We're tired of chartering boats for our subsea inspection and repair jobs, so I want us to build our own, as we do with the rest of our field kit. It's a crewed work submersible with a five-function manipulator arm and a heavy claw. Two people go down to 366 m in cold salt water. Collapse must be no shallower than 549 m, and a classification society has to accept it before anyone dives. I need eight hours on a charge at an average of 8 kW, on the ship's 120 V DC. It should make 1 m/s ahead, creep sideways, turn on the spot and hover, and carry 400 kg of crew and loose gear.

The arm must lift 45 kg (weight in water) at 1.6 m from its shoulder and open to 150 mm. The claw must lift 363 kg, also in water, and open to 400 mm. The pilot should see both at work. If power fails, the crew must be able to bring her up by hand from inside, and if the claw fouls they must be able to leave it behind. The hatch has to work from both sides. The ship's A-frame takes 15 t on one shackle with a 70 mm pin, and the deck bay is 8.5 by 3.6 m with the tools folded. We'll build a deck cradle to suit her underside. Our own technicians must be able to change batteries on board without stripping the boat.

We'd build two a year. This is premium kit: safety and upkeep come before price, but don't waste money on tooling. We have a full machine shop, sheet metal, heavy fabrication, plastics forming, printing, a paint shop and an electronics bench, plus regular suppliers for castings, forgings, mouldings, gears, springs and rubber.

## Design

**What 366 m asks for**

Sea pressure is 1,025 × 9.81 × 366 = 3.68 MPa. I test at 458 m (4.61 MPa); the collapse limit of 549 m is 5.52 MPa. Everything dry inside has to carry this, so I keep the dry spaces few and round and let the rest flood.

**A cylinder for two**

A sphere with the room of my cabin is about 2.4 m inside. With a battery pod on each side and a rail outside them, it no longer fits the 3.6 m bay. A cylinder 1,700 mm across and 2,780 long takes couches and equipment in line.

In S355 steel, working stress alone asks for 13 mm. But the bay with the hatch trunk, about 880 long, has no room for a frame, and there 13 mm buckles somewhere between 5 and 6 MPa, with no margin over 5.52. At 16 mm most of the weight saving over aluminium is gone. I choose 50 mm aluminium 5083. Hoop stress is 3.68 × 850 / 50 = 63 MPa, against about 115 MPa yield, which soft 5083 keeps beside a weld. 5052 keeps only about 65 there and would yield in the test. Four ring frames, 100 × 40 at 450 pitch, hold the barrel round. The bow head is 60 mm, because it takes the window's thrust in bending.

**Seeing out, getting in**

The pilot needs a wide view, so the bow opening is 900 mm. A flat acrylic pane there, at 10 MPa in bending, would be about 300 mm thick. A dome of 541 mm outside radius does it in 66 mm: 3.68 × 541 / (2 × 66) = 15 MPa in compression. It seats on a gasket, and an O-ring in its register seals it.

The hatch opens outward, so depth presses it shut. A spindle passes through it, with a handwheel inside and a cross hole for a bar outside. It swings three dogs under the seat and draws them up to squeeze the seal. The clear opening is 457 mm.

**Batteries low, in two pods**

Eight hours at 8 kW is 64 kWh. Drained no deeper than 80%, and with about a fifth lost to the cold, the cells must hold 64 / (0.8 × 0.8) = 100 kWh. Ten lead crates of this size hold only 67. Enough lead would add 0.9 t of battery and an estimated 1.4 t of pod steel and foam to carry it, which makes 15 t, all that the A-frame takes. So I choose lithium iron phosphate. Ten crates of 12.8 V and 800 Ah hold 102 kWh: five in each pod, with the pods in series for the 120 V supply. A crate's cells and case weigh about 80 kg, and steel in its base brings it to the 192 kg that the boat's trim needs. Each crate watches its own cells, and its built-in contactor cuts the supply if one goes out of bounds. In the cabin a failing cell would give off hot, toxic gas beside the crew. Oil-filled boxes would be lighter but need cells made for oil, while dry pods take ordinary traction batteries. Steel pipe of 559 × 15.9 buckles elastically near 11 MPa as a long tube. The lids face aft, so each loaded tray, about a tonne, draws straight out.

**Thrust and lift**

At 1 m/s, with about 6 m² of frontage and a drag coefficient of 0.9, drag is 2.8 kN. In its duct, even a loss-free 610 mm propeller takes 2.8 kN × 2.3 m/s (the mean of inflow and jet) = 6.4 kW for that, and a real one, at about 70%, some 9 kW. The main thruster has 7.5 kW at 600 rpm, so the tilting thrusters must help it. Its post would bend at 2.8 kN × 0.7 m over a net section of 120 × 20, which is 245 MPa, so a diagonal brace carries the thrust to the cross beam.

Two 3.7 kW thrusters push athwartships, at bow and stern. Two more sit on actuators that tilt 120°. A 20 kg thruster even 100 mm off its axis needs 20 N m of the 120 available. All five are filled with compensated oil, so their shaft seals don't see depth.

Four open-bottomed tanks give 278 kg of lift when blown. The tilting thrusters supply the last 0.83 kN of a full claw load.

**The arm**

Load and arm at full stretch put 441 N × 1.79 m, plus about 330 N m of own weight, on the shoulder: 1.1 kN m. The rotary actuator that I use on the claw gives 450 N m and weighs 26 kg, so one strong enough here would be far too heavy. A 50 mm cylinder weighs 5.2 kg and pulls 20.6 kN at 140 bar.

- Shoulder: 2.4 kN m with the upper arm level.
- Elbow: worst at full stretch, where its lever is 47 mm. It gives 960 N m against about 810.
- Swing: at least 600 N m through 90°. It carries no weight on an even keel.
- Wrist: 120 N m, which holds 45 kg up to 270 mm off its axis.

Links are 6061 plate, with stainless pins in bronze bushes. Each jaw tip presses with about 0.9 kN. Shut valves lock the joints, and the pilot steers by eye.

**The claw, and leaving it behind**

With the boom level, 363 kg at the tips is 3.8 kN m, and the claw itself adds about 0.65. The 80 mm boom cylinder pulls 52.8 kN on a 94 mm lever: 5.0 kN m. The load puts 2.7 kN m on the wrist actuator's output face, whose bearings are rated for 6, and its 450 N m holds the full load up to 126 mm off axis. Each tip presses with 2.7 kN, too little to hold 363 kg by friction, so loads must be hooked or cradled.

The head plugs into a socket behind a 25 mm pin. The sea holds the pin in, and a hand pump in the cabin draws it. A breakaway coupling traps the oil, so a dropped head stays shut.

**Up without power**

A steel plate of 900 × 800 × 80 hangs on a cross bar under the hull. It weighs 435 kg, so dropping it gives 378 kg of lift. With the safety pin out, an estimated 230 N on a 340 mm lever turns the bar into the plate's slot. The plate rests up against rubber cones, clear of its chocks, so the bar never clamps it.

**Making two a year**

Injection moulds and casting dies can't pay back at this volume; simple formers for spinning and vacuum forming can.

- Hull: plate rolled for the barrel, spun for the heads, then welded.
- Frame, arm and claw: mostly cut plate and sawn stock, with turned hubs and pins.
- Fairings: 6 mm ASA sheet, bent where the shape allows and vacuum-formed where it curves both ways. Shoulder screws in wide holes and slots let it grow with heat.
- Small propellers and ducts: sintered nylon, which needs no tooling.
- Main propeller: investment-cast bronze.

Motors, cylinders, actuators, pumps, lamps, cameras and penetrators are bought.

**Cables and hoses**

All 16 cable and pipe fittings share one 40 mm stainless plate in the stern head, so the barrel needs no holes for them. Twin hoses run to each actuator; those to wrist and hand hang in bights that the arm takes up. The stop button drops thrusters and pumps but leaves life support on.

**Order of work**

Ring frames go into the barrel first, then bearers, heads, external ribs and trunk. The loaded pods are bolted into the steel frame, the hull is set between them, and the cabin is fitted through the bow opening before the dome closes it. Stern machinery, claw, fairings, arm, rail, remaining thrusters and lines follow.

**Check against the brief**

The model that follows doesn't have what is still to be worked out below, and all of that holds up its release.

- 366 m and 549 m: not shown. By hand the barrel yields at 115 × 50 / 850 = 6.8 MPa, about 670 m. That leaves out the heads, and the bow head bends under the window's thrust. Stress and collapse of heads, window, hatch, pods and openings have to be worked out for the society, whose acceptance isn't in yet.
- Eight hours at 8 kW: not shown. Of 102 kWh, 102 × 0.8 × 0.8 = 65 kWh can be used, against 64: 2% in hand, on an assumed loss to the cold. A crate's discharge must be measured cold; if it falls short, larger cells must replace some of the ballast steel. The society must still accept the cells and their monitoring, which gives the cabin no reading of single cells. To be worked out: a data line from the crates to the cabin, with its own penetrators in each pod's lid and in the hull's plate.
- 120 V: nominally met as the boat's own supply, at 10 × 12.8 = 128 V; suppliers must confirm that the 120 V units bear the voltage of a full charge. Charging its 40 cells takes about 146 V (3.65 V each), so the ship's 120 V needs a charger that steps it up, which isn't part of the boat.
- 1 m/s, sideways, turning, hovering: thrusters provided, to be tested.
- 400 kg aboard: estimated at 480, to be weighed and trimmed afloat.
- Air for two: not shown. The bottles hold 2 × 50 × 200 = 20,000 l of oxygen, but how long the scrubber and the 24 V reserve battery last has to be worked out against the society's emergency time.
- Arm: 45 kg met on joint torque; the supplier must confirm the wrist's bearings. Reach 1.79 m against 1.6 and opening 175 mm against 150, both met.
- Claw: opening about 480 mm against 400, met. The boom lifts 363 kg with about 10% in hand, but the boat can't carry it level, so the lift is missed. The load hangs some 4 m ahead of the tanks, 1.5 t m nose-down, which the trim oil can't cancel and which pitches her by an estimated 20°. Full lifts are to be tested and may need the ship's line. To be worked out: a blown tank of 0.36 m³ with its own vent, enough for the whole load, on top of the brow and out of the window's view. It has to share that place with the aerial, the beacon and the front leg of the tower's guard. It sits some 1.6 m behind the load, so about 8° of pitch remains, and its seat must carry 3.6 kN.
- View: provided, to be tested. The apron hides a claw that hangs steeply, and the fender may then block the survey camera too. So a camera with its own lamps watches the claw from under the apron, on the monitor's third camera input.
- Surfacing by hand: missed if the arm fouls. The drop weight is provided, to be tested, but the arm has no release and could hold the crew down. To be worked out: a foot and a swing cylinder that let go by hand from the cabin, and breakaway couplings for the arm's hoses.
- Claw release: provided, to be tested.
- Hatch from both sides: provided. The outside bar can be only about 200 mm long, to clear the ribs on the cover, so its effort is to be tested.
- A-frame: 12.7 t of the 15 allowed, met on mass; the eye and its lugs still need a proof lift. The lift eye's 75 mm hole takes the 70 mm pin.
- Deck bay: about 7.6 m long with the claw parked and 3.25 m over the cleats, against 8.5 by 3.6, met. The claw hangs 740 mm below the skids, so the cradle must clear it.
- Battery change: missed within the bay. Nothing has to be stripped, but a tray needs nearly 3 m of clear deck behind the boat and the bay leaves about 0.9 m, so it works only where the deck beyond the bay is free. To be worked out: a short tray for each crate, rails that carry it from seat to seat, hooks to the next tray so that the far ones follow, and a hold for them all at sea. At 0.8 m each would come out within the bay.
- Salt water: aluminium saddles bolt to a steel frame, so paint and zinc anodes need regular inspection. The model has no insulation in these joints yet: sheets and bolt sleeves must be added, and the anodes' life worked out.
- Two a year: simple formers, and no production moulds or dies. Price: not costed.

design.py (build123d, millimetres) builds the pieces and their assembly, and ends with product, the parts list, where each made piece names the folder of its shop programs. Part 1 of 6:

FILE: design.py
"""Crewed work submersible for 366 m, with a five-function arm and a heavy claw.

Boat sizes: x to port, y aft from the bow rail, z up from the frame's datum.
"""
import functools
import math
from collections import defaultdict, namedtuple
from contextlib import contextmanager

from build123d import *


HANG = 778.5  # the frame's datum above the tip of the claw

# Pressure hull; rolled aluminium
# Design depth 366 m, test depth 458 m. Welded, the barrel is round within 4 on its radius.
HULL_R, HULL_T, HULL_Z = 850, 50, 950
BARREL_Y0, BARREL_Y1 = 1320, 4100
HULL_FRAMES, HULL_FRAME_Y0, HULL_FRAME_PITCH, HULL_FRAME_W, HULL_FRAME_T = 4, 2200, 450, 100, 40
BOW_HEAD_T = 60  # it takes the window's thrust in bending
Dish = namedtuple("Dish", "hole flat a b t end bands skirt", defaults=(0,))  # centre hole, flat radius, half axes of the curve, wall, angle at the rim, arcs, straight rim
BOW_HEAD = Dish(900, 500, 350, 410, BOW_HEAD_T, 90, 8)
STERN_HEAD = Dish(260, 150, 700, 600, HULL_T, 90, 12)
SEAT_D, SEAT_T = 1330, 50
SEAT_Y = BARREL_Y0 - BOW_HEAD.b - SEAT_T
STERN_Y = BARREL_Y1 + STERN_HEAD.b + SEAT_T
DOME_INSIDE_R, DOME_T, DOME_CUT, GASKET_T = 475, 66, 140, 3
DOME_R = DOME_INSIDE_R + DOME_T
REGISTER_D, REGISTER_T, DOME_PCD, DOME_RING_T = 1170, 40, 1115, 12
GLAND_SEAT_D, GLAND_PLATE_D, GLAND_PLATE_T, GLAND_PLATE_PCD, GLAND_SEAL_D, GLAND_PCD, POWER_PCD = 410, 390, 40, 335, 280, 205, 76
SEAL_CORD, SEAL_GROOVE = 7, (9.5, 5.4)  # face seals: squeezed 23%, the groove 75% full

# Tower and hatch
TOWER_Y, TOWER_R, TOWER_TOP = 1700, 420, 2380
TRUNK_R, TRUNK_T, TRUNK_Z0 = 310, 50, 1660
PORT_Z, PORT_D, PORT_L, PORT_OUT, PANE_D, PANE_T, PORT_PCD = 2190, 125, 80, 345, 84, 28, 105
PORT_ANGLES, PORT_BORE, PANE_GASKET_T = (45, 135, 225, 315), 66, 2
PANE_SEAT = PANE_T + 0.8 * PANE_GASKET_T  # the ring squeezes the gasket 20%
HATCH_D, HATCH_SEAL_D, HINGE_R, HINGE_H, HATCH_OPEN = 457, 570, 520, 28, 100
HATCH_DOME = Dish(80, 42, 268, 118, 25, 90, 8, 4)
HATCH_COVER = Dish(70, 70, 600, 600, 3, 38, 5)
HATCH_BOSS_H = 20
HOOP_R, HOOP_Z, HOOP_D = 475, 2415, 25

# Frame and battery pods
FRAME_X, FRAME_Z0, FRAME_Z1, BEAM_W, BEAM_WALL = 1310, -40, 80, 80, 10
BOW_BEAM_Y, BOW_BEAM_W, BOW_BEAM_TOP, BOW_BEAM_WALL = 720, 100, 160, 16
CROSS_Y, FRAME_END = (5460, 6200), 6320
CRADLE_Y = (1520, 2700, 3900, 4900)
CRADLE_BOLT_Z = 45
SADDLE_BOLTS = [(side * x, z) for side in (-1, 1) for x, z in ((300, CRADLE_BOLT_Z), (620, CRADLE_BOLT_Z), (620, 180))]
NOSE_ANGLE, NOSE_Y, FENDER_D, FENDER_WALL, APRON_T = 23, 302, 125, 30, 8
POD_X, POD_Z, POD_D, POD_T, POD_Y0, POD_L = 1045, 400, 559, 15.9, 1215, 4170
POD_CAP = Dish(70, 42, 237.5, 170, 12, 90, 6)
POD_FLANGE_D, POD_PCD, POD_SEAL_D = 630, 600, 550
BATTERY, TRAY_Z, TRAY_T = (198, 790, 435), -225, 8  # four lithium cells in series to a crate, 800 Ah
WEIGHT_Y, WEIGHT, WEIGHT_TOP = 3300, (900, 800, 80), 70

# Casing; formed ASA sheet
DECK_Z, SKIN_T, SHOULDER_R, SKIRT_LEAN, SKIRT_L, LAND = 1955, 6, 350, 14, 960, 40
FORE_X, AFT_X = 450, 560  # where the shoulders start
FORE_Y, STEP_Y, AFT_Y = 1250, 2200, 5460
FORE_RIBS, AFT_RIBS = (1340, 2110), (2210, 3140, 4070, 5450)
SKIRT_SCREWS, RAIL_STATION, SHOULDER_SCREW = (40, 410, 550, 920), 480, 45
CHEEK_Z = 1465
BROW_Y, HOOD_Y, BROW_Z0, BROW_Z1, HOOD_Z0, BROW_PLAN_R, BROW_EDGE_R, BROW_DRAFT = 270, 900, 1465, 1995, 1700, 230, 90, 3
BROW_SCREWS, BROW_VENTS = [(x, y) for x in (-120, 120) for y in (500, 860)], [(x, 420) for x in (-260, 0, 260)]
TANK_D, TANK_X, TANK_Z = 324, 655, 1728
SPHERE = Dish(0, 20, 170, 185, 8, 90, 5)
SPHERE_X, SPHERE_Y, SPHERE_BOSS = 205, (560, 4950), 20
CASING_X, CASING_H, CASING_Y0, CASING_L, LIFT_Y = 330, 245, 2300, 2980, 3000
STERN_TOP, TAIL_Z0, TAIL_Y, TAIL_TOP, TAIL_IN, TAIL_R = 2100, 720, 6206, 1480, 480, 70

# Bow rail and guards
RAIL_D, RAIL_X, RAIL_Y, RAIL_Z, RAIL_KNEE_X, RAIL_CORNER_Y = 76.2, 1487, -60, 1535, 800, 950
CLAMP_H, CLAMP_SPAN, CLAMP_T = 48, 100, 20
GUARD_X, GUARD_W, GUARD_BEND, PRONG_Y, PRONG_Z, TOW_Z = 375, 80, 300, -540, 50, 790
GUARD_BOLT_Z, STAY_Z = (400, 480), 660
POST_X, POST_W, POST_TOP = 1230, 60, 700
SONAR_AT, SONAR_YAW, SONAR_W, SONAR_H = (865, -150, 1440), 36, 220, 415

# Arm, as it lies folded: swing axis, heading from the beam toward the bow, and dip of the forearm
ARM_AT, ARM_HEADING, FOREARM_DIP = (-1270, 700), 48, 18
ARM_FOOT, ARM_FOOT_T, ARM_BOLTS = 200, 25, 75
ARM_Z0 = BOW_BEAM_TOP + 2 * ARM_FOOT_T
SHOULDER_U, SHOULDER_Z, UPPER_ARM, FOREARM = 130, 1115, 400, 490
SWING_LEVER, SWING_Z, SWING_ANCHOR = 140, 275, (-780, 790)
SHOULDER_LEVER, SHOULDER_ANCHOR = (130, 118), (-100, -471)  # radius and angle; from the shoulder
ELBOW_LEVER, ELBOW_ANCHOR = (115, 10), (80, 80)
WRIST_TUBE, HAND_L = 330, 210

# Claw
CLAW_AT, CLAW_DIP, CLAW_ROLL, CLAW_LEVER, CLAW_ANCHOR, BOOM_L = (100, -110), 32, 28, (140, 135), (660, 10), 130

# Thrusters
TILT_Y, TILT_Z, TILT_X, TILT_RANGE = 3290, 1595, 860, 120
BOW_THRUSTER, STERN_THRUSTER = (-560, 520), (-520, 6240)
SADDLE_H, SADDLE_W, SADDLE_L, STOOL = 90, 190, 56, 100

# Cabin
FLOOR_Z, FLOOR_W, FLOOR_Y0, FLOOR_Y1, BEARER_Y = 330, 840, 1360, 4040, (1420, 2090, 2760, 3450, 4010)
RACK_L, RACK_H, RACK_T, RACK_X, RACK_Y, RACK_SCREWS, RACK_STAY_H = 1100, 740, 4, 330, 3420, (-480, 0, 480), 720

PLATE = 20  # the usual heavy plate
EDGE_BREAK, HAND_HOLE = 0.4, 40  # on cut edges that a hand meets, and in openings wider than this
CABLE_WAY, VENT_LINE_WAY, KEEL_WAY, CABLE_WAY_D, DRAIN_D = (915, 900), (380, 1850), (720, 150), 90, 10

AL, AL_BAR, STEEL, SS, BRONZE = "aluminium 5052-H32", "aluminium 6061-T6", "structural steel S355", "stainless steel 316", "phosphor bronze"
HULL_AL = "aluminium 5083"  # soft temper (O or H111), welded right through with 5183 wire: the seams are as strong as the plate
WHITE, ORANGE, BLACK, GREY = "#f4f2ee paint", "#e2532b paint", "#1c1c20 paint", "#8e8c98 paint"
RUST, CABIN, GELCOAT, RUBBER, BRIGHT = "#8a6553 paint", "#26242a paint", "#f4f2ee plastic", "black rubber", "stainless steel"
X, Y, Z = Vector(1, 0, 0), Vector(0, 1, 0), Vector(0, 0, 1)
PITCH = {3: 0.5, 4: 0.7, 5: 0.8, 6: 1, 8: 1.25, 10: 1.5, 12: 1.75, 16: 2, 20: 2.5, 24: 2, 36: 2}
CLEAR = {3: 3.4, 4: 4.5, 5: 5.5, 6: 6.6, 8: 9, 10: 11, 12: 13.5, 16: 17.5, 20: 22}


def sin(degrees):
    return math.sin(math.radians(degrees))


def cos(degrees):
    return math.cos(math.radians(degrees))


def tan(degrees):
    return math.tan(math.radians(degrees))


def polar(radius, angle, x=0, y=0):
    return x + radius * cos(angle), y + radius * sin(angle)


def ring_of(count, pcd, z=0, start=0):
    """Points on a bolt circle."""
    return [(*polar(pcd / 2, start + 360 * k / count), z) for k in range(count)]


def four(x, y, z=0):
    return [(i * x, j * y, z) for i in (-1, 1) for j in (-1, 1)]


def on(origin, z=Z, x=None):
    """A place with its own z, and x if that matters."""
    z = Vector(z).normalized()
    x = Vector(x) if x is not None else (X if abs(z.X) < 0.9 else Y)
    return Location(Plane(origin, x_dir=x - z * x.dot(z), z_dir=z))


def across(y, t=0, x=0, z=0):
    """A plate t thick that stands across the boat, its middle at y."""
    return on((x, y + t / 2, z), -Y, X)


def along(x, t=0, y=0, z=0):
    """A plate t thick that stands fore and aft, its middle at x."""
    return on((x - t / 2, y, z), X, Y)


# ---------------------------------------------------------------- outlines and features
PIECES, FEATURES, making = {}, defaultdict(list), []


def piece(**facts):
    """Lists the function's piece under its name, and builds it once."""
    def listed(function):
        folder = function.__name__.removeprefix("make_")
        PIECES[folder.replace("_", " ").capitalize()] = facts if "bought" in facts else {"folder": folder, **facts}

        @functools.cache
        @functools.wraps(function)
        def build():
            making.append(folder)
            part = function()
            making.pop()
            return part
        return build
    return listed


def made(material, finish, **more):
    return piece(material=material, finish=finish, **more)


def bought(name, finish, grams=None, **more):
    return piece(bought=name, finish=finish, **({"grams": grams} if grams else {}), **more)


def thread(d, points, way, depth, male=False, pitch=None):
    """Threads of a bought unit."""
    return [{"male": male, "d": d, "pitch": pitch or PITCH[d], "from": list(Vector(p)), "to": list(Vector(p) + way * depth)} for p in points]


def note(kind, **sizes):
    """Keeps a feature's sizes for the machine programs."""
    if making:
        FEATURES[making[-1]].append({"kind": kind, **sizes})


def rounded(points, radii, close):
    """Edges through the points, with a radius at each corner that has one."""
    points, ends = [Vector(p) for p in points], []
    for k, (p, r) in enumerate(zip(points, radii)):
        if r:
            a, b = (points[k - 1] - p).normalized(), (points[(k + 1) % len(points)] - p).normalized()
            half = a.get_angle(b) / 2
            ends.append((p + a * (r / tan(half)), p + (a + b).normalized() * (r / sin(half) - r), p + b * (r / tan(half))))
        else:
            ends.append((p, None, p))
    edges = []
    for k, (first, middle, last) in enumerate(ends):
        if middle is not None:
            edges.append(Edge.make_three_point_arc(first, middle, last))
        if (close or k + 1 < len(ends)) and (last - (following := ends[(k + 1) % len(ends)][0])).length > 1e-6:
            edges.append(Edge.make_line(last, following))
    return edges


def upward(face):
    return face if face.normal_at().Z > 0 else -face


def outline(*corners):
    """A flat shape through corners (x, y) or (x, y, radius)."""
    return upward(Face(Wire(rounded([c[:2] for c in corners], [c[2] if len(c) > 2 else 0 for c in corners], True))))


def both_sides(*corners):
    """A symmetric outline from the corners of its right half."""
    return outline(*corners, *((-c[0], *c[1:]) for c in reversed(corners) if c[0]))


def belt(*circles):
    """The shape that a belt makes, anticlockwise round circles (x, y, radius); a negative radius is a hollow."""
    runs = []
    for (x0, y0, r0), (x1, y1, r1) in zip(circles, circles[1:] + circles[:1]):
        out = math.degrees(math.atan2(y1 - y0, x1 - x0) - math.acos((r0 - r1) / math.hypot(x1 - x0, y1 - y0)))
        runs.append((out, polar(r0, out, x0, y0), polar(r1, out, x1, y1)))
    edges = []
    for (x, y, r), (before, _, start), (after, end, following) in zip(circles, runs[-1:] + runs, runs):
        if r:
            turn = (after - before) % 360 - (360 if r < 0 else 0)
            edges.append(Edge.make_three_point_arc(start, polar(r, before + turn / 2, x, y), end))
        edges.append(Edge.make_line(end, following))
    return upward(Face(Wire(edges)))


def cut_out(d, *points):
    """Round holes in the sketch at hand."""
    with Locations(*[p[:2] for p in points]):
        Circle(d / 2, mode=Mode.SUBTRACT)


def rod(d, start, way, length, mode=Mode.ADD):
    """A cylinder on the part at hand."""
    add(Solid.make_cylinder(d / 2, length, Plane(on(start, way))), mode=mode, clean=mode == Mode.ADD)


def block(size, centre, mode=Mode.ADD):
    with Locations(centre):
        Box(*size, mode=mode)


def drill(d, points, depth, way=-Z, kind="drill", blind=False):
    """Holes from the points along way. Kinds: drill, ream, bore, counterbore, tap; a blind thread is drilled three pitches deeper."""
    for p in points:
        note("hole", how=kind, d=d, at=Vector(p), way=Vector(way), depth=depth, blind=blind)
        rod(d, Vector(p) - Vector(way) * 0.5, way, depth + 0.5, Mode.SUBTRACT)
        if kind == "tap" and blind:
            rod(d - PITCH[d], p, way, depth + 3 * PITCH[d], Mode.SUBTRACT)


def ream(d, points, depth, way=-Z):
    drill(d, points, depth, way, "ream")


def ream_in_line(d, points, depth):
    """For a pin through two welded plates."""
    drill(d, points, depth, -Z, "ream in line")


def counterbore(d, points, depth, way=-Z):
    drill(d, points, depth, way, "counterbore", True)


def break_mouths(d, points, depth):
    """Lightly countersinks both ends of holes down through a plate."""
    for p in points:
        for at, way in ((Vector(p), -Z), (Vector(p) - Z * depth, Z)):
            note("mouth", d=d, at=at, way=way)
            add(Solid.make_cone(d / 2 + EDGE_BREAK, d / 2 - EDGE_BREAK, 2 * EDGE_BREAK, Plane(at, z_dir=way)), mode=Mode.SUBTRACT)


def spot_face(d, depth, at, way):
    """A flat, square to way, for a drill to start on a slope; gives its middle."""
    floor = Vector(at) + way * depth
    note("spot face", d=d, floor=floor, way=way)
    rod(d, floor, -way, depth + d, Mode.SUBTRACT)
    return floor


def tap(d, points, depth, way=-Z, blind=False):
    drill(d, points, depth, way, "tap", blind)


def turned(*corners):
    """Revolves corners (radius, z) or (radius, z, corner radius) about z."""
    note("turned", corners=corners)
    revolve(Plane.XZ * outline(*corners), Axis.Z)


def stock(section):
    """The face of a bar or tube."""
    with BuildSketch() as face:
        wall, r = section.get("wall"), section.get("r", 0)
        for inset, mode in ((0, Mode.ADD), (wall, Mode.SUBTRACT))[:2 if wall else 1]:
            if "d" in section:
                Circle(section["d"] / 2 - inset, mode=mode)
            elif r > inset:
                RectangleRounded(section["w"] - 2 * inset, section["h"] - 2 * inset, r - inset, mode=mode)
            else:
                Rectangle(section["w"] - 2 * inset, section["h"] - 2 * inset, mode=mode)
    return face.sketch


def tube(d, wall):
    return {"type": "tube", "d": d, "wall": wall}


def box_tube(w, h, wall, r=None):
    return {"type": "box", "w": w, "h": h, "wall": wall, "r": 1.5 * wall if r is None else r}


def bar(w, h, r=0):
    return {"type": "rect", "w": w, "h": h, "r": r}


def sawn(section, length, start=0, end=0):
    """A length of stock along z; start and end are mitres."""
    note("sawn", section=section, length=length, start=start, end=end)
    over = 200 if start or end else 0
    extrude(Pos(0, 0, -over) * stock(section), length + 2 * over)
    if over:
        split(bisect_by=Plane((0, 0, 0), z_dir=(-sin(start), 0, cos(start))))
        split(bisect_by=Plane((0, 0, length), z_dir=(sin(end), 0, -cos(end))))


def bent(section, points, radii):
    """Tube or rod through the points, with a bend of that radius at each inner one."""
    points = [Vector(p) for p in points]
    note("bent", section=section, points=points, radii=radii)
    sweep(on(points[0], points[1] - points[0], points[2] - points[1]) * stock(section), Wire(rounded(points, (0, *radii, 0), False)))


Fold = namedtuple("Fold", "t legs bends width")  # straight legs, with a bend (angle, inner radius) between each two; a positive angle folds up


def fold_stations(fold):
    """For each leg: the start of its underside, its heading, and the centre of the bend that follows."""
    stations, heading, under = [], 0, (0, 0)
    for leg, (angle, r) in zip(fold.legs, (*fold.bends, (0, 0))):
        side, reach = math.copysign(90, angle), r + fold.t * (angle > 0)
        centre = polar(reach, heading + side, *polar(leg, heading, *under))
        stations.append((under, heading, centre))
        under, heading = polar(reach, heading - side + angle, *centre), heading + angle
    return stations


def leg_place(fold, leg):
    (x, z), heading, _ = fold_stations(fold)[leg]
    return Pos(x, 0, z) * Rot(0, -heading, 0)


def folded(fold):
    """Sheet from the origin along x, and its width along y."""
    note("folded", fold=fold)
    edges = []
    for (under, heading, centre), leg, (angle, _) in zip(fold_stations(fold), fold.legs, (*fold.bends, (0, 0))):
        starts = [under, polar(fold.t, heading + 90, *under)]
        ends = [polar(leg, heading, *p) for p in starts]
        edges += [] if edges else [Edge.make_line(*starts)]
        edges += [Edge.make_line(p, q) for p, q in zip(starts, ends) if leg]
        edges += [Edge.make_three_point_arc(*(polar(math.dist(p, centre), heading - math.copysign(90, angle) + angle * f, *centre) for f in (0, 0.5, 1))) for p in ends if angle]
    extrude(Plane.XZ * Face(Wire([*edges, Edge.make_line(*ends)])), fold.width, dir=Y)


def pierce(fold, leg, d, points):
    """Holes in a leg, cut in the flat; d is a diameter, or a section."""
    for u, y in points:
        face = Pos(u, y) * stock({"d": d} if isinstance(d, (int, float)) else d)
        note("pierced", leg=leg, face=face)
        extrude(leg_place(fold, leg) * Pos(0, 0, -1) * face, fold.t + 2, mode=Mode.SUBTRACT)


def rolled(radius, t, length):
    """Plate rolled to a tube along y, its seam at the bottom."""
    note("rolled", radius=radius, t=t, length=length)
    extrude(Plane.XZ * stock(tube(2 * radius, t)), length, dir=Y)


def dish_point(dish, angle, inset=0):
    """A point (radius, z) of a dished head, inset from its outside."""
    normal = math.hypot(dish.b * sin(angle), dish.a * cos(angle))
    return dish.flat + (dish.a - inset * dish.b / normal) * sin(angle), (dish.b - inset * dish.a / normal) * cos(angle)


def dished(dish, open_rim=False):
    """A spun head: flat in the middle at z = b, then an elliptical curve down to its rim."""
    note("dished", dish=dish)
    rim = [Vector(dish_point(dish, dish.end, inset)) for inset in (0, dish.t)]
    edges = [Edge.make_line((dish.hole / 2, dish.b), (dish.hole / 2, dish.b - dish.t)), Edge.make_line(*(p - Y * dish.skirt for p in rim))]
    edges += [Edge.make_line(p, p - Y * dish.skirt) for p in rim if dish.skirt]
    for inset in (0, dish.t):
        edges.append(Edge.make_line((dish.hole / 2, dish.b - inset), (dish.flat, dish.b - inset)))
        edges += [Edge.make_three_point_arc(*(dish_point(dish, dish.end * (k + f) / dish.bands, inset) for f in (0, 0.5, 1))) for k in range(dish.bands)]
    section = Face(Wire(edges))
    if open_rim:
        section = section.chamfer_2d(EDGE_BREAK, EDGE_BREAK, section.vertices().sort_by(Axis.X)[-2:])
    revolve(Plane.XZ * section, Axis.Z, clean=False)


def annulus(outer, inner, t, holes=(), d=0):
    """A flat ring on the part at hand, with its cut holes."""
    with BuildSketch() as face:
        Circle(outer / 2)
        if inner:
            Circle(inner / 2, mode=Mode.SUBTRACT)
        if holes:
            cut_out(d, *holes)
    extrude(face.sketch, t)


def open_edges(face):
    """The outline of a face, and its openings that take a hand."""
    return [face.outer_wire(), *(w for w in face.inner_wires() if w.length > math.pi * HAND_HOLE)]


def break_edges(plate, axis=Axis.Z):
    """On both faces of the plate at hand."""
    under, *_, top = plate.faces().filter_by(axis).sort_by(axis)
    note("blank", face=under)
    chamfer([edge for face in (under, top) for wire in open_edges(face) for edge in wire.edges()], EDGE_BREAK)


# ---------------------------------------------------------------- placing, joining and order
PLACES, BODIES, JOINS, JOINTS, LOOPS, STOPS, DRIVES, CABLES, TOOLS = defaultdict(list), defaultdict(list, boat=[]), [], [], [], [], [], [], []
frames, bodies, steps = [Pos(0, 0, HANG)], ["boat"], [[]]


def spot(point, frame=None):
    """A point of the frame at hand, in the product."""
    return [round(v, 4) for v in ((frame or frames[-1]) * Pos(Vector(point))).position]


def towards(way, frame=None):
    return [round(b - a, 6) for a, b in zip((frame or frames[-1]).position, ((frame or frames[-1]) * Pos(Vector(way).normalized())).position)]


@contextmanager
def within(place=Pos(), body=None):
    """What follows is placed in this frame, and moves with this body."""
    frames.append(frames[-1] * place)
    bodies.append(body or bodies[-1])
    yield frames[-1]
    frames.pop()
    bodies.pop()


def coming(way, far, path, frame=None):
    return {"path": [[v * Vector(leg).length for v in towards(leg)] for leg in path]} if path else {"from": towards(way, frame), "travel": far}


@contextmanager
def aside(name, way=Z, far=1000, path=None):
    """What follows is built on the bench, and then put in as one."""
    steps.append([])
    yield
    group = {"group": name, "steps": steps.pop()}
    steps[-1] += [group, {"put": ["@" + name], **coming(way, far, path)}]


def put(name, *places, way=1, far=300, path=None, together=False, **joins):
    """Copies of a piece. They come from way: 1 or -1 along their own z, or a direction. joins: weld=[copies], and so on."""
    copies = []
    for place in places or [Pos()]:
        PLACES[name].append(frames[-1] * place)
        copies.append(copy := f"{name}-{len(PLACES[name])}")
        BODIES[bodies[-1]].append(copy)
        step = coming(Z * way, far, path, PLACES[name][-1]) if isinstance(way, int) else coming(way, far, path)
        if together or len(copies) > 1 and all(steps[-1][-1].get(key) == value for key, value in step.items()):
            steps[-1][-1]["put"].append(copy)
        else:
            steps[-1].append({"put": [copy], **step})
        JOINS.extend([copy, other, kind] for kind, others in joins.items() for other in others)
    return copies


HEADS = {"Cap screw": "ISO4762", "Button screw": "ISO7380", "Bolt": "ISO4017"}


def screws(kind, d, length, points, way=Z, path=None):
    """Screws of class A4-80, set with thread lock, with their heads on the points, facing way."""
    name = f"{kind} M{d}x{length}"
    PIECES[name] = {"bought": f"{HEADS[kind]} M{d}x{length}", "material": SS, "finish": BRIGHT}
    return put(name, *(p if isinstance(p, Location) else on(p, way) for p in points), far=length + 2, path=path)


def nuts(d, points, way=Z):
    PIECES[f"Lock nut M{d}"] = {"bought": f"ISO7040 M{d}", "material": SS, "finish": BRIGHT}
    return put(f"Lock nut M{d}", *(on(p, way) for p in points), far=3 * d)


def o_ring(bore, cord, place, way=1, **joins):
    PIECES[f"O-ring {bore}x{cord}"] = {"bought": f"ORING {bore}x{cord}", "material": "rubber NBR", "finish": RUBBER}
    return put(f"O-ring {bore}x{cord}", place, way=way, far=150, **joins)


def face_seal(bore, seat):
    """An O-ring in the groove of the face z = 0."""
    return o_ring(bore, SEAL_CORD, Pos(0, 0, SEAL_CORD / 2 - SEAL_GROOVE[1]), press=seat)


def seal_groove(bore, z):
    """The groove for a face seal, in the part at hand."""
    width, depth = SEAL_GROOVE
    note("seal groove", bore=bore, width=width, depth=depth)
    extrude(Pos(0, 0, z) * stock(tube(bore + 2 * width, width)), -depth, mode=Mode.SUBTRACT)


def joint(name, kind, parent, child, at, axis, limits=None, **more):
    JOINTS.append({"name": name, "type": kind, "on": parent, "moves": child, "at": spot(at), "axis": towards(axis), **({"range": list(limits)} if limits else {}), **more})


def drive(name, by, rated, peak, speed, brake=True):
    DRIVES.append({"joint": name, "by": by, "rated": rated, "peak": peak, "speed": speed, "brake": brake})


# ---------------------------------------------------------------- standard parts
CAP_HEAD = {3: (5.5, 2.5), 4: (7, 3), 5: (8.5, 4), 6: (10, 5), 8: (13, 6), 10: (16, 8), 12: (18, 10), 16: (24, 14)}
BUTTON_HEAD = {4: (7.6, 2.2, 2.5), 6: (10.5, 3.3, 4), 8: (14, 4.4, 5)}
HEX_HEAD = {8: (13, 5.3, 6.8), 10: (16, 6.4, 8.4), 12: (18, 7.5, 10.8), 16: (24, 10, 14.8), 20: (30, 12.5, 18)}


def hexagon(flats, z, height, mode=Mode.ADD):
    extrude(Pos(0, 0, z) * outline(*(polar(flats / 2 / cos(30), 60 * k) for k in range(6))), height, mode=mode)


@functools.cache
def make_screw(kind, d, length):
    with BuildPart() as screw:
        rod(d, (0, 0, -length), Z, length)
        if kind == "Bolt":
            hexagon(HEX_HEAD[d][0], 0, HEX_HEAD[d][1])
        elif kind == "Cap screw":
            rod(CAP_HEAD[d][0], (0, 0, 0), Z, d)
            hexagon(CAP_HEAD[d][1], 0.45 * d, d, Mode.SUBTRACT)
        else:
            across_head, high, key = BUTTON_HEAD[d]
            turned((0, 0), (across_head / 2, 0), (across_head / 2, 0.2 * high), (0.4 * across_head, 0.65 * high), (0.22 * across_head, high), (0, high))
            hexagon(key, 0.4 * high, high, Mode.SUBTRACT)
    return screw.part


@functools.cache
def make_lock_nut(d):
    with BuildPart() as nut:
        hexagon(HEX_HEAD[d][0], 0, 0.9 * d)
        rod(0.9 * HEX_HEAD[d][0], (0, 0, 0), Z, 1.2 * d)
        rod(d, (0, 0, 0), Z, 1.2 * d, Mode.SUBTRACT)
    return nut.part


@functools.cache
def make_o_ring(bore, cord):
    with BuildPart() as seal:
        Torus((bore + cord) / 2, cord / 2)
    return seal.part


RING_GROOVE = 23.9  # DIN 471, for a pin of 25
E_CLIP = {9: (18.5, 1.1), 12: (23, 1.3), 30: (52, 2.5), RING_GROOVE: (30.5, 1.2)}  # outside and thickness, by groove


def e_clip(groove):
    outside, t = E_CLIP[groove]
    with BuildPart() as clip:
        with BuildSketch():
            Circle(outside / 2)
            Circle(groove / 2, mode=Mode.SUBTRACT)
            add(both_sides((0.43 * groove, 0), (0.43 * groove, 0.4 * groove), (0.65 * groove, outside)), rotation=-90, mode=Mode.SUBTRACT)
        extrude(amount=t)
    return clip.part


@bought("DIN6799 12", BRIGHT, material=SS)
def make_pin_clip():
    return e_clip(12)


@bought("DIN6799 9", BRIGHT, material=SS)
def make_small_pin_clip():
    return e_clip(9)


def sleeve(outer, inner, length, z=0):
    with BuildPart() as part:
        turned((inner / 2, z), (outer / 2, z), (outer / 2, z + length), (inner / 2, z + length))
    return part.part


@bought("spiral retaining ring for a shaft of 25", BRIGHT, material="stainless spring steel 301")
def make_retaining_ring():
    return sleeve(E_CLIP[RING_GROOVE][0], RING_GROOVE, E_CLIP[RING_GROOVE][1])


def dowel(d, length):
    with BuildPart() as pin:
        turned((0, 0), (d / 2 - 0.4, 0), (d / 2, 1), (d / 2, length - 1), (d / 2 - 0.4, length), (0, length))
    return pin.part


@bought("wide washer ISO 7093 M10", BRIGHT, material=SS)
def make_wide_washer():
    return sleeve(30, 10.5, 2.5)


def grommet(hole, t):
    """For a hole in a plate that lies on z = 0."""
    r, bore = hole / 2, hole / 2 - 5
    with BuildPart() as ring:
        turned((bore, -3), (r + 2, -3), (r + 2, 0), (r, 0), (r, t), (r + 5, t), (r + 5, t + 3), (bore, t + 3))
    return ring.part


@bought("grommet for a hole of 90 in plate of 20", RUBBER, material="rubber EPDM")
def make_rib_grommet():
    return grommet(CABLE_WAY_D, PLATE)


def grommets(plate, y, *ways):
    """In the cable ways (x, z), left and right, of a plate across the boat."""
    put("Rib grommet", *(across(y, PLATE, side * x, z) for side in (-1, 1) for x, z in ways), far=30, snap=[plate])


PIN_PLAY, LARGE_PIN_PLAY, PIN_FLOAT, END_FLOAT = 0.04, 0.15, 0.8, 0.4  # off the diameter; along a pin through stock plates, and between turned faces
DOWEL_PRESS = 0.04  # a bought dowel's hole is reamed this much under
BUSH_CLOSURE = 0.04  # a bush's bore closes this much when it is pressed in, and its pin is that much smaller


def clip_pin(d, grip, groove, closure=0):
    """A headed pin with a groove for an E-clip; the head bears at z = 0."""
    r, neck, far = (d - closure - PIN_PLAY) / 2, grip + PIN_FLOAT, grip + PIN_FLOAT + E_CLIP[groove][1] + 0.05
    with BuildPart() as pin:
        turned((0, 3), (0.7 * d - 0.5, 3), (0.7 * d, 2.5), (0.7 * d, 0), (r, 0), (r, -neck), (groove / 2, -neck), (groove / 2, -far), (r, -far), (r, -far - 2), (r - 0.5, -far - 2.5), (0, -far - 2.5))
    return pin.part


def keeper_pin(d, grip, closure=0):
    """A headed pin that a keeper and an M8 screw retain; the head bears at z = 0."""
    r, end = (d - closure - (PIN_PLAY if d < 40 else LARGE_PIN_PLAY)) / 2, -grip - PIN_FLOAT
    with BuildPart() as pin:
        turned((0, 5), (r + 4, 5), (r + 5, 4), (r + 5, 0), (r, 0), (r, end + 1), (r - 1, end), (0, end))
        tap(8, [(0, 0, end)], 18, Z, blind=True)
    return pin.part


def bush(bore, outer, length, flange, t):
    """A flanged bush, 0.06 tight in its seat; the flange stands on z = 0."""
    r = (outer + 0.06) / 2
    with BuildPart() as sleeve:
        turned((bore / 2 + 0.5, t), (flange / 2, t), (flange / 2, 0), (r, 0), (r, 1 - length), (r - 0.5, -length), (bore / 2 + 0.5, -length), (bore / 2, 0.5 - length), (bore / 2, t - 0.5))
    return sleeve.part


KEEPER_T = 6


@made(SS, BRIGHT)
def make_keeper():
    with BuildPart() as keeper:
        annulus(40, CLEAR[8], KEEPER_T)
    return keeper.part


@made(SS, BRIGHT)
def make_large_keeper():
    with BuildPart() as keeper:
        annulus(62, CLEAR[8], KEEPER_T)
    return keeper.part


def pinned(pin, centre, axis, grip, retainer, side=None, far=None):
    """A pin through a joint, from axis, with its retainer on the far side."""
    centre, axis = Vector(centre), Vector(axis)
    copy = put(pin, on(centre + axis * (grip / 2), axis), far=far or grip + 12)
    end = centre - axis * (grip / 2 + PIN_FLOAT)
    if "clip" in retainer:
        put(retainer, on(end, -axis, -Vector(side)), way=side, far=30, snap=copy)
    elif "ring" in retainer:
        put(retainer, on(end, -axis), far=6, path=side and [-axis * 6, side * 150], snap=copy)
    else:
        put(retainer, on(end, -axis), far=20)
        screws("Cap screw", 8, 20, [end - axis * KEEPER_T], -axis)
    return copy


# ================================================================ frame
BEAM_H, BEAM_Z = FRAME_Z1 - FRAME_Z0, (FRAME_Z0 + FRAME_Z1) / 2
BEAM = box_tube(BEAM_W, BEAM_H, BEAM_WALL)
INSIDE_X, BOW_BEAM_AFT = FRAME_X - BEAM_W, BOW_BEAM_Y + BOW_BEAM_W
KNEE_X = GUARD_X + GUARD_W / 2
NOSE_X0, NOSE_X1 = KNEE_X + PLATE, FRAME_X - PLATE
NOSE_L, FENDER_L, FENDER_BOLTS = (NOSE_X1 - NOSE_X0) / cos(NOSE_ANGLE), 830, (110, 415, 720)
AFT_RIB_BOLTS = [(x, BEAM_Z) for x in (-620, -420, 420, 620)]
FOOT_BOLTS = (-120, 120)
CLAW_BEAM_X, CLAW_LUG_X = 110, 26 + PLATE / 2


def nose_front(x):
    """Where the front face of the nose beam lies."""
    return NOSE_Y + (x - NOSE_X0) * tan(NOSE_ANGLE) - BEAM_W / 2 / cos(NOSE_ANGLE)


@made(STEEL, WHITE)
def make_bow_beam():
    with BuildPart() as beam:
        sawn(box_tube(BOW_BEAM_W, BOW_BEAM_TOP - FRAME_Z0, BOW_BEAM_WALL), 2 * FRAME_X)
        break_edges(beam)
    return beam.part


@made(STEEL, RUST)
def make_skid():
    with BuildPart() as beam:
        sawn(BEAM, FRAME_END - BOW_BEAM_AFT)
        break_edges(beam)
        tap(10, [(BEAM_W / 2, 0, FRAME_END - BOW_BEAM_AFT - 60)], BEAM_WALL, -X)
    return beam.part


@made(STEEL, BLACK)
def make_cross_beam():
    with BuildPart() as beam:
        sawn(BEAM, 2 * INSIDE_X)
        break_edges(beam)
        tap(10, [(-BEAM_W / 2, 0, INSIDE_X + x) for x, _ in AFT_RIB_BOLTS], BEAM_WALL, X)
        drill(DRAIN_D, [(0, BEAM_H / 2, z) for z in (60, 2 * INSIDE_X - 60)], BEAM_H, -Y)
    return beam.part


@made(STEEL, BLACK)
def make_stern_beam():
    with BuildPart() as beam:
        sawn(BEAM, 2 * INSIDE_X)
        break_edges(beam)
    return beam.part


@made(STEEL, BLACK)
def make_cradle():
    with BuildPart() as cradle:
        with BuildSketch():
            add(both_sides((INSIDE_X, FRAME_Z0), (INSIDE_X, 150), (POD_X + 130, 150), (POD_X - 230, 240), (640, 240, 20), (330, FRAME_Z1 + 10, 100)))
            cut_out(POD_D, (-POD_X, POD_Z), (POD_X, POD_Z))
            cut_out(CABLE_WAY_D, *((side * KEEL_WAY[0], KEEL_WAY[1]) for side in (-1, 1)))
        extrude(amount=PLATE)
        break_edges(cradle)
        for d, places in ((20, SADDLE_BOLTS), (16, [(side * POD_X + x, CRADLE_BOLT_Z) for side in (-1, 1) for x in FOOT_BOLTS])):
            holes = [(x, z, PLATE) for x, z in places]
            tap(d, holes, PLATE)
            break_mouths(d, holes, PLATE)
    return cradle.part


@made(STEEL, BLACK)
def make_guard_knee():
    front, top = RAIL_Y - GUARD_W / 2, GUARD_BOLT_Z[1] + 40
    with BuildPart() as knee:
        with BuildSketch():
            add(outline((BOW_BEAM_Y, FRAME_Z0), (BOW_BEAM_Y, FRAME_Z1), (130, FRAME_Z1, 60), (front + GUARD_W, top, 20), (front, top, 20), (front, FRAME_Z0, 120)))
        extrude(amount=PLATE)
        break_edges(knee)
        drill(CLEAR[12], [(RAIL_Y, z, PLATE) for z in GUARD_BOLT_Z], PLATE)
    return knee.part


@made(STEEL, BLACK)
def make_nose_cheek():
    with BuildPart() as cheek:
        with BuildSketch():
            add(outline((BOW_BEAM_Y, FRAME_Z0), (BOW_BEAM_Y, BOW_BEAM_TOP), (nose_front(FRAME_X) + 2, BOW_BEAM_TOP), (nose_front(FRAME_X) + 2, FRAME_Z0)))
        extrude(amount=PLATE)
    return cheek.part


@made(STEEL, BLACK)
def make_nose_beam():
    with BuildPart() as beam:
        sawn(BEAM, NOSE_L, -NOSE_ANGLE, -NOSE_ANGLE)
        tap(10, [(BEAM_W / 2, 0, z + 45) for z in FENDER_BOLTS], BEAM_WALL, -X)
        drill(DRAIN_D, [(0, BEAM_H / 2, z) for z in (60, NOSE_L - 60)], BEAM_H, -Y)
    return beam.part


@bought("cylindrical rubber fender 125 x 65 x 830, drilled for three M10", RUBBER, 8600, material="rubber EPDM")
def make_fender():
    with BuildPart() as fender:
        sawn(tube(FENDER_D, FENDER_WALL), FENDER_L)
        drill(CLEAR[10], [(FENDER_D / 2, 0, z) for z in FENDER_BOLTS], FENDER_D, -X)
        counterbore(34, [(FENDER_D / 2, 0, z) for z in FENDER_BOLTS], FENDER_D - FENDER_WALL + 8, -X)
    return fender.part


@bought("rubber bumper 220 x 110", RUBBER, 3800, material="rubber EPDM")
def make_stern_bumper():
    with BuildPart() as bumper:
        turned((5.5, 0), (110, 0, 15), (110, 110, 45), (22, 110), (22, 30), (5.5, 30))
    return bumper.part


# Fixed lead under the apron and foam in the tail bring the boat level and neutral with its crew
LEAD, LEAD_BOLTS = (280, 200, 135), [(x, 0, 0) for x in (-100, 100)]
LEAD_AT = [(side * x, y) for side in (-1, 1) for x, y in ((268, 210), (268, 414), (268, 618))]
FOAM, FOAM_X, FOAM_Z0, FOAM_ROWS = (450, 220, 680), 270, 760, 3


@bought("lead trim block 280 x 200 x 135 with two M12 inserts", BLACK, 85000, material="lead", threads=thread(12, LEAD_BOLTS, -Z, 30))
def make_trim_lead():
    with BuildPart() as lead:
        extrude(stock(bar(*LEAD[:2], 10)), -LEAD[2])
        drill(12, LEAD_BOLTS, 30)
    return lead.part


@bought("syntactic foam block 450 x 220 x 680, 400 kg/m3, for 600 m", "#d8b030 plastic", 27000, material="syntactic foam")
def make_buoyancy_block():
    with BuildPart() as foam:
        extrude(stock(bar(*FOAM[:2])), FOAM[2])
    return foam.part


# It looks past the lead and the guard's knee at a claw that hangs steeply; its plug comes up through the apron
CLAW_CAMERA_AT, CLAW_CAMERA_AIM, CLAW_CAMERA_PLUG = (560, 540), Vector(-0.52, -0.56, -0.65), APRON_T + 30
CLAW_CAMERA_BOLTS = [(x, 0, 0) for x in (-45, 45)]


@bought("compact subsea camera 24 V 20 W with its own lamps and a wide view", BLACK, 1500, material=AL_BAR, threads=thread(8, CLAW_CAMERA_BOLTS, -Z, 15))
def make_claw_camera():
    with BuildPart() as camera:
        block((120, 60, 15), (0, 0, -7.5))
        rod(30, (0, 0, -60), Z, 50)
        rod(60, Vector(0, 0, -60) - CLAW_CAMERA_AIM * 50, CLAW_CAMERA_AIM, 100)
        rod(24, (0, 0, -10), Z, CLAW_CAMERA_PLUG + 10)
        drill(8, CLAW_CAMERA_BOLTS, 15)
    return camera.part


def fit_trim_lead():
    put("Trim lead", *(Pos(*at, FRAME_Z1) for at in LEAD_AT), way=-1, far=200)
    screws("Bolt", 12, 35, [(x + dx, y, FRAME_Z1 + APRON_T) for x, y in LEAD_AT for dx, _, _ in LEAD_BOLTS])
    put("Claw camera", Pos(*CLAW_CAMERA_AT, FRAME_Z1), way=-1, far=200)
    screws("Bolt", 8, 20, [(CLAW_CAMERA_AT[0] + x, CLAW_CAMERA_AT[1], FRAME_Z1 + APRON_T) for x, _, _ in CLAW_CAMERA_BOLTS])


@made(STEEL, GREY)
def make_apron():
    with BuildPart() as apron:
        with BuildSketch():
            add(both_sides((NOSE_X1, BOW_BEAM_Y), (NOSE_X1, nose_front(NOSE_X1) + 10), (KNEE_X, nose_front(KNEE_X) + 10), (KNEE_X, 60)))
            cut_out(CLEAR[12], *((x + dx, y) for x, y in LEAD_AT for dx, _, _ in LEAD_BOLTS))
            cut_out(CLEAR[8], *((CLAW_CAMERA_AT[0] + x, CLAW_CAMERA_AT[1]) for x, _, _ in CLAW_CAMERA_BOLTS))
            cut_out(30, CLAW_CAMERA_AT)
        extrude(amount=APRON_T)
        break_edges(apron)
    return apron.part


@made(STEEL, BLACK)
def make_claw_beam():
    y, z = CLAW_AT
    with BuildPart() as beam:
        with BuildSketch():
            add(outline((BOW_BEAM_AFT - 20, FRAME_Z0 - 50, 20), (BOW_BEAM_AFT - 20, FRAME_Z0), (BOW_BEAM_Y, FRAME_Z0), (BOW_BEAM_Y, FRAME_Z1), (y - 65, FRAME_Z1), (y - 65, z - 65, 60), (y + 45, z - 65, 60), (y + 200, FRAME_Z0 - 70, 60), (BOW_BEAM_Y, FRAME_Z0 - 70, 60)))
            cut_out(66, CLAW_ANCHOR)
        extrude(amount=PLATE)
        break_edges(beam)
        ream_in_line(BOOM_PIN_D, [(y, z, PLATE)], PLATE)
    return beam.part


def lug(reach, width, t, hole):
    """A round-ended lug with its hole at the origin and its root at x = reach."""
    with BuildPart() as plate:
        with BuildSketch():
            add(outline((reach, -width / 2), (reach, width / 2), (-width / 2, width / 2, width / 2), (-width / 2, -width / 2, width / 2)))
        extrude(amount=t)
        ream_in_line(hole, [(0, 0, t)], t)
    return plate.part


@made(STEEL, BLACK)
def make_claw_lug():
    return lug(BOW_BEAM_Y - CLAW_ANCHOR[0], 90, PLATE, BOOM_RAM.pin)


@made(STEEL, WHITE)
def make_anchor_lug():
    return lug(45, 56, 12, ARM_RAM.pin)


@made(STEEL, WHITE)
def make_anchor_upright():
    with BuildPart() as upright:
        with BuildSketch():
            add(outline((BOW_BEAM_Y + 5, BOW_BEAM_TOP), (BOW_BEAM_AFT + 10, BOW_BEAM_TOP), (BOW_BEAM_AFT + 10, SWING_Z + 55, 10), (SWING_ANCHOR[1] - 40, SWING_Z + 55, 10)))
        extrude(amount=PLATE)
    return upright.part


@made(STEEL, WHITE)
def make_arm_pad():
    with BuildPart() as pad:
        with BuildSketch():
            RectangleRounded(ARM_FOOT, ARM_FOOT, 15)
        extrude(amount=ARM_FOOT_T)
        tap(16, four(ARM_BOLTS, ARM_BOLTS, ARM_FOOT_T), ARM_FOOT_T)
    return pad.part


STAY_BOLTS, PAN_BOLTS = (STAY_Z - 110, STAY_Z - 60), (400, 470)


@made(STEEL, GREY)
def make_camera_post():
    with BuildPart() as post:
        sawn(box_tube(POST_W, POST_W, 8), POST_TOP - BOW_BEAM_TOP)
        break_edges(post)
        tap(8, [(0, -POST_W / 2, z - BOW_BEAM_TOP) for z in STAY_BOLTS], 8, Y)
        drill(DRAIN_D, [(0, POST_W / 2, 15)], 8, -Y)
        drill(CLEAR[8], [(POST_W / 2, 0, z - BOW_BEAM_TOP) for z in PAN_BOLTS], POST_W, -X)
    return post.part


OUTPUT_PCD = 50  # four M8, on rotary actuators, stools and saddles


@made(STEEL, BLACK)
def make_thruster_stool():
    with BuildPart() as stool:
        sawn(box_tube(STOOL, STOOL, 10), SADDLE_L)
        tap(8, [(x, STOOL / 2, SADDLE_L / 2 + z) for x, z, _ in ring_of(4, OUTPUT_PCD, 0, 45)], 10, -Y)
    return stool.part


MAIN_FLANGE_PCD, MAIN_PLUG_R, TRANSOM_SCREWS = 256, 65, [(x, z) for x in (-330, 330) for z in (820, 1100, 1350)]


@made(STEEL, BLACK)
def make_stern_post():
    with BuildPart() as post:
        with BuildSketch():
            add(both_sides((150, FRAME_Z0), (150, 520, 100), (370, 760, 30), (370, 1400, 30)))
            cut_out(180, (0, 250), (0, 560), (0, 1250))
            cut_out(60, (0, HULL_Z - MAIN_PLUG_R))
        extrude(amount=PLATE)
        break_edges(post)
        tap(10, [(x, HULL_Z + z, PLATE) for x, z, _ in ring_of(4, MAIN_FLANGE_PCD, 0, 45)], PLATE)
        tap(8, [(x, z, PLATE) for x, z in TRANSOM_SCREWS], PLATE)
    return post.part


STERN_BRACE_W, STERN_BRACE_WALL, STERN_BRACE_Z, STERN_BRACE_DRAIN = 50, 5, 780, 50
STERN_BRACE_FOOT = Vector(0, CROSS_Y[0] + BEAM_W, BEAM_Z)
STERN_BRACE_RUN = Vector(0, CROSS_Y[1] - PLATE, STERN_BRACE_Z) - STERN_BRACE_FOOT


@made(STEEL, BLACK)
def make_stern_brace():  # it takes the main thrust from the post to the cross beam
    length, slope = STERN_BRACE_RUN.length, STERN_BRACE_RUN.get_angle(Y)
    with BuildPart() as brace:
        sawn(box_tube(STERN_BRACE_W, STERN_BRACE_W, STERN_BRACE_WALL), length, slope, slope)
        drill(DRAIN_D, [(0, STERN_BRACE_W / 2, z) for z in (STERN_BRACE_DRAIN, length - STERN_BRACE_DRAIN)], STERN_BRACE_W, -Y)
    return brace.part


PUMP_TRAY_Y0, PUMP_TRAY_Y1, PUMP_TRAY_X = CRADLE_Y[3] + PLATE / 2, CROSS_Y[0], 380
PUMP_AT, BALLAST_PUMP_AT, COMPENSATOR_AT = (0, 5060), (-170, 5320), (200, 5315)
PUMP_FEET, BALLAST_PUMP_FEET, COMPENSATOR_FEET = four(240, 110), four(130, 70), four(100, 100)


@made(STEEL, BLACK)
def make_pump_tray():
    with BuildPart() as tray:
        with BuildSketch():
            add(both_sides((PUMP_TRAY_X, PUMP_TRAY_Y0), (PUMP_TRAY_X, PUMP_TRAY_Y1)))
        extrude(amount=12)
        break_edges(tray)
        units = (PUMP_AT, PUMP_FEET), (BALLAST_PUMP_AT, BALLAST_PUMP_FEET), (COMPENSATOR_AT, COMPENSATOR_FEET)
        screws = [(x + i, y + j, 12) for (x, y), feet in units for i, j, _ in feet]
        tap(10, screws, 12)
        break_mouths(10, screws, 12)
    return tray.part


@bought("zinc anode 300 x 60 x 35", "zinc", 4300, material="zinc")
def make_anode():
    with BuildPart() as anode:
        extrude(stock(bar(300, 60, 20)), 35, taper=8)
        block((380, 40, 5), (0, 0, 2.5))
    return anode.part

def fit_frame():
    bow = put("Bow beam", on((-FRAME_X, BOW_BEAM_Y + BOW_BEAM_W / 2, (FRAME_Z0 + BOW_BEAM_TOP) / 2), X, Y), way=Z)
    skids = put("Skid", *(on((side * (FRAME_X - BEAM_W / 2), BOW_BEAM_AFT, BEAM_Z), Y, X * side) for side in (-1, 1)), way=Z, weld=bow)
    cradles = put("Cradle", *(across(y, PLATE) for y in CRADLE_Y), way=Z, weld=skids)
    for cradle, y in zip(cradles, CRADLE_Y[:3]):
        grommets(cradle, y, KEEL_WAY)
    cross, stern = (put(name, on((-INSIDE_X, y + BEAM_W / 2, BEAM_Z), X, Y), way=Z, weld=skids) for name, y in zip(("Cross beam", "Stern beam"), CROSS_Y))
    put("Pump tray", Pos(0, 0, FRAME_Z1 - 30), weld=cradles[3:] + cross)
    post = put("Stern post", across(CROSS_Y[1] - PLATE / 2, PLATE), way=Z, weld=stern)
    put("Stern brace", on(STERN_BRACE_FOOT, STERN_BRACE_RUN, Z), way=X, far=500, weld=cross + post)
    put("Thruster stool", on((STERN_THRUSTER[0] - SADDLE_L / 2, STERN_THRUSTER[1], FRAME_Z1 + STOOL / 2), X, Y), way=Z, weld=stern)
    put("Claw lug", *(along(x, PLATE, *CLAW_ANCHOR) for x in (-CLAW_LUG_X, CLAW_LUG_X)), way=-Y, weld=bow)
    carriers = put("Claw beam", along(-CLAW_BEAM_X, PLATE), along(CLAW_BEAM_X, PLATE), way=-Y, weld=bow)
    cheeks, noses = [], {}
    for side in (-1, 1):
        knee = put("Guard knee", along(side * (KNEE_X + PLATE / 2), PLATE), way=-Y, weld=bow)
        cheeks += put("Nose cheek", along(side * (FRAME_X - PLATE / 2), PLATE), way=-Y, weld=bow)
        noses[side] = on((side * NOSE_X0, NOSE_Y, BEAM_Z), (side * cos(NOSE_ANGLE), sin(NOSE_ANGLE), 0), -Y)
        carriers += knee + put("Nose beam", noses[side], way=-Z, weld=knee + cheeks[-1:])
    apron = put("Apron", Pos(0, 0, FRAME_Z1), weld=bow + carriers)
    put("Thruster stool", on((BOW_THRUSTER[0] - SADDLE_L / 2, BOW_THRUSTER[1], FRAME_Z1 + APRON_T + STOOL / 2), X, Y), way=Z, weld=apron)
    put("Arm pad", Pos(*ARM_AT, BOW_BEAM_TOP), weld=bow + cheeks[:1])
    upright = put("Anchor upright", along(SWING_ANCHOR[0] + 45 + PLATE / 2, PLATE), way=Z, weld=bow)
    put("Anchor lug", *(Pos(*SWING_ANCHOR, SWING_Z + z) for z in (-44, 32)), way=-X, weld=upright)
    put("Camera post", Pos(POST_X, BOW_BEAM_Y + BOW_BEAM_W / 2, BOW_BEAM_TOP), weld=bow)
    for side, skid in zip((-1, 1), skids):
        put("Anode", *(on((side * INSIDE_X, y, BEAM_Z), -X * side, Y) for y in (2100, 4400, 5870)), way=Z, weld=[skid])
    for side in (-1, 1):
        with within(noses[side] * Pos((BEAM_W + FENDER_D) / 2, 0, 45)):
            put("Fender", way=X)
            seats = [on((FENDER_WALL - 8 - FENDER_D / 2, 0, z), X) for z in FENDER_BOLTS]
            put("Wide washer", *seats, far=120)
            screws("Bolt", 10, 35, [seat * Pos(0, 0, 2.5) for seat in seats])
        with within(on((side * FRAME_X, FRAME_END - 60, BEAM_Z), X * side)):
            put("Stern bumper")
            put("Wide washer", Pos(0, 0, 30), far=100)
            screws("Bolt", 10, 45, [(0, 0, 32.5)])


# ================================================================ battery pods
POD_BORE = POD_D - 2 * POD_T
POD_Y1, POD_BOSS_L, POD_BOSS_OUT = POD_Y0 + POD_L, 40, 14
TRAY_W, TRAY_L, TRAY_BOLT_Y = 200, POD_L - 40, 40
CRATE_Y = [130 + BATTERY[1] / 2 + k * (BATTERY[1] + 4) for k in range(5)]
CRATE_SCREWS = [(0, y, 0) for y in (-300, 300)]
PENETRATOR_L, PENETRATOR_IN = 50, 45
POD_UNITS, POD_UNIT, POD_UNIT_SCREWS = {"Battery fuse": (-50, 100)}, (80, 44, 160), [(x, 0, 0) for x in (-25, 25)]


@made(STEEL, WHITE)
def make_pod_tube():
    with BuildPart() as pod:
        sawn(tube(POD_D, POD_T), POD_L)
        break_edges(pod)
    return pod.part


@made(STEEL, WHITE)
def make_pod_flange():
    with BuildPart() as flange:
        annulus(POD_FLANGE_D, POD_BORE, PLATE)
        break_edges(flange)
        seal_groove(POD_SEAL_D, PLATE)
        tap(10, ring_of(8, POD_PCD, PLATE, 22.5), PLATE)
    return flange.part


@made(STEEL, WHITE)
def make_pod_lid_flange():
    with BuildPart() as flange:
        annulus(POD_FLANGE_D, POD_BORE, PLATE)
        break_edges(flange)
        drill(CLEAR[10], ring_of(8, POD_PCD, PLATE, 22.5), PLATE)
    return flange.part


@made(STEEL, WHITE)
def make_pod_cap():
    with BuildPart() as cap:
        dished(POD_CAP)
    return cap.part


@made(STEEL, WHITE)
def make_pod_boss():
    r, foot = POD_CAP.hole / 2 - 0.2, POD_BOSS_OUT - POD_BOSS_L
    with BuildPart() as boss:
        turned((0, foot), (r - 1, foot), (r, foot + 1), (r, 0), (POD_CAP.flat, 0), (POD_CAP.flat, POD_BOSS_OUT - 1), (POD_CAP.flat - 1, POD_BOSS_OUT), (0, POD_BOSS_OUT))
        tap(36, [(0, 0, POD_BOSS_OUT)], POD_BOSS_L)
    return boss.part


@made(STEEL, WHITE)
def make_pod_foot():
    with BuildPart() as foot:
        with BuildSketch():
            add(both_sides((165, CRADLE_BOLT_Z - 35 - POD_Z, 15), (165, -200)))
            cut_out(POD_D, (0, 0))
            cut_out(CLEAR[16], *((x, CRADLE_BOLT_Z - POD_Z) for x in FOOT_BOLTS))
        extrude(amount=12)
        break_edges(foot)
    return foot.part


@made(STEEL, GREY)
def make_tray_seat():
    with BuildPart() as seat:
        with BuildSketch():
            Circle(POD_BORE / 2)
            add(both_sides((TRAY_W / 2, -POD_D), (TRAY_W / 2, TRAY_Z)), mode=Mode.INTERSECT)
        extrude(amount=PLATE)
        tap(8, [(x, TRAY_Z, PLATE / 2) for x in (-40, 40)], 16, -Y, blind=True)
    return seat.part


@made(STEEL, GREY)
def make_tray_keeper():  # the tray's far end slides into its slot
    with BuildPart() as keeper:
        with BuildSketch():
            Circle(POD_BORE / 2)
            add(both_sides((TRAY_W / 2 + 30, -POD_D), (TRAY_W / 2 + 30, TRAY_Z + 40)), mode=Mode.INTERSECT)
            with Locations((0, TRAY_Z + TRAY_T / 2)):
                Rectangle(TRAY_W + 1, TRAY_T + 1, mode=Mode.SUBTRACT)
        extrude(amount=6)
    return keeper.part


@made(STEEL, GREY)
def make_battery_tray():
    with BuildPart() as tray:
        with BuildSketch():
            add(both_sides((TRAY_W / 2, 20, 10), (TRAY_W / 2, 20 + TRAY_L, 10)))
            cut_out(CLEAR[8], *((x, TRAY_BOLT_Y) for x in (-40, 40)), *((0, y + dy) for y in CRATE_Y for _, dy, _ in CRATE_SCREWS))
            cut_out(CLEAR[8], *((x + dx, y) for x, y in POD_UNITS.values() for dx, _, _ in POD_UNIT_SCREWS))
        extrude(amount=TRAY_T)
    return tray.part


CRATE_POSTS = [(0, y, BATTERY[2]) for y in (-340, 340)]


@bought("lithium iron phosphate traction battery 12.8 V 800 Ah in a crate, with cell monitor and its own contactor for 300 A at 160 V DC, ballasted to 192 kg", "#30343a plastic", 192000, material="PP", threads=thread(8, CRATE_SCREWS, Z, 20))
def make_battery():
    with BuildPart() as battery:
        sawn(bar(*BATTERY[:2], 8), BATTERY[2])
        for post in CRATE_POSTS:
            rod(24, post, Z, 16)
        drill(8, CRATE_SCREWS, 20, Z)
    return battery.part


def pod_unit():
    with BuildPart() as unit:
        extrude(stock(bar(*POD_UNIT[:2], 6)), POD_UNIT[2])
        drill(8, POD_UNIT_SCREWS, 20, Z)
    return unit.part


@bought("battery fuse 300 A 160 V DC in a sealed holder", "black plastic", 900, material="PP", threads=thread(8, POD_UNIT_SCREWS, Z, 20))
def make_battery_fuse():
    return pod_unit()


def hull_fitting(d, length=PENETRATOR_L):
    """It screws in from the sea side, and the sea presses its own O-ring onto the face."""
    r = d / 2
    with BuildPart() as fitting:
        turned((0, -PENETRATOR_IN), (r - 2, -PENETRATOR_IN), (r - 2, -GLAND_PLATE_T), (r, -GLAND_PLATE_T), (r, 0), (1.5 * r, 0), (1.5 * r, 14), (r + 2, 14), (r + 2, length - 10), (r - 2, length), (0, length))
    return fitting.part


def for_hull(name, d, grams):
    return bought(name, BRIGHT, grams, material=SS, threads=thread(d, [(0, 0, 0)], -Z, GLAND_PLATE_T, True))


@for_hull("hull penetrator M24 with O-ring and moulded plug, 500 V 140 A", 24, 350)
def make_penetrator():
    return hull_fitting(24)


@for_hull("power penetrator M36 with O-ring and moulded plug, two poles, 500 V 300 A", 36, 750)
def make_power_penetrator():
    return hull_fitting(36)


@for_hull("hull valve M24 with O-ring, 250 bar, shut from inside", 24, 400)
def make_hull_valve():
    return hull_fitting(24)


@for_hull("relief and purge valve M36 with O-ring, opens outward at 0.3 bar", 36, 500)
def make_pod_relief_valve():
    return hull_fitting(36, 28)


def pod_cap(weld):
    """On the rim z = 0; gives the place of its boss's face."""
    cap = put("Pod cap", weld=weld)
    put("Pod boss", Pos(0, 0, POD_CAP.b), far=60, weld=cap)
    return Pos(0, 0, POD_CAP.b + POD_BOSS_OUT)
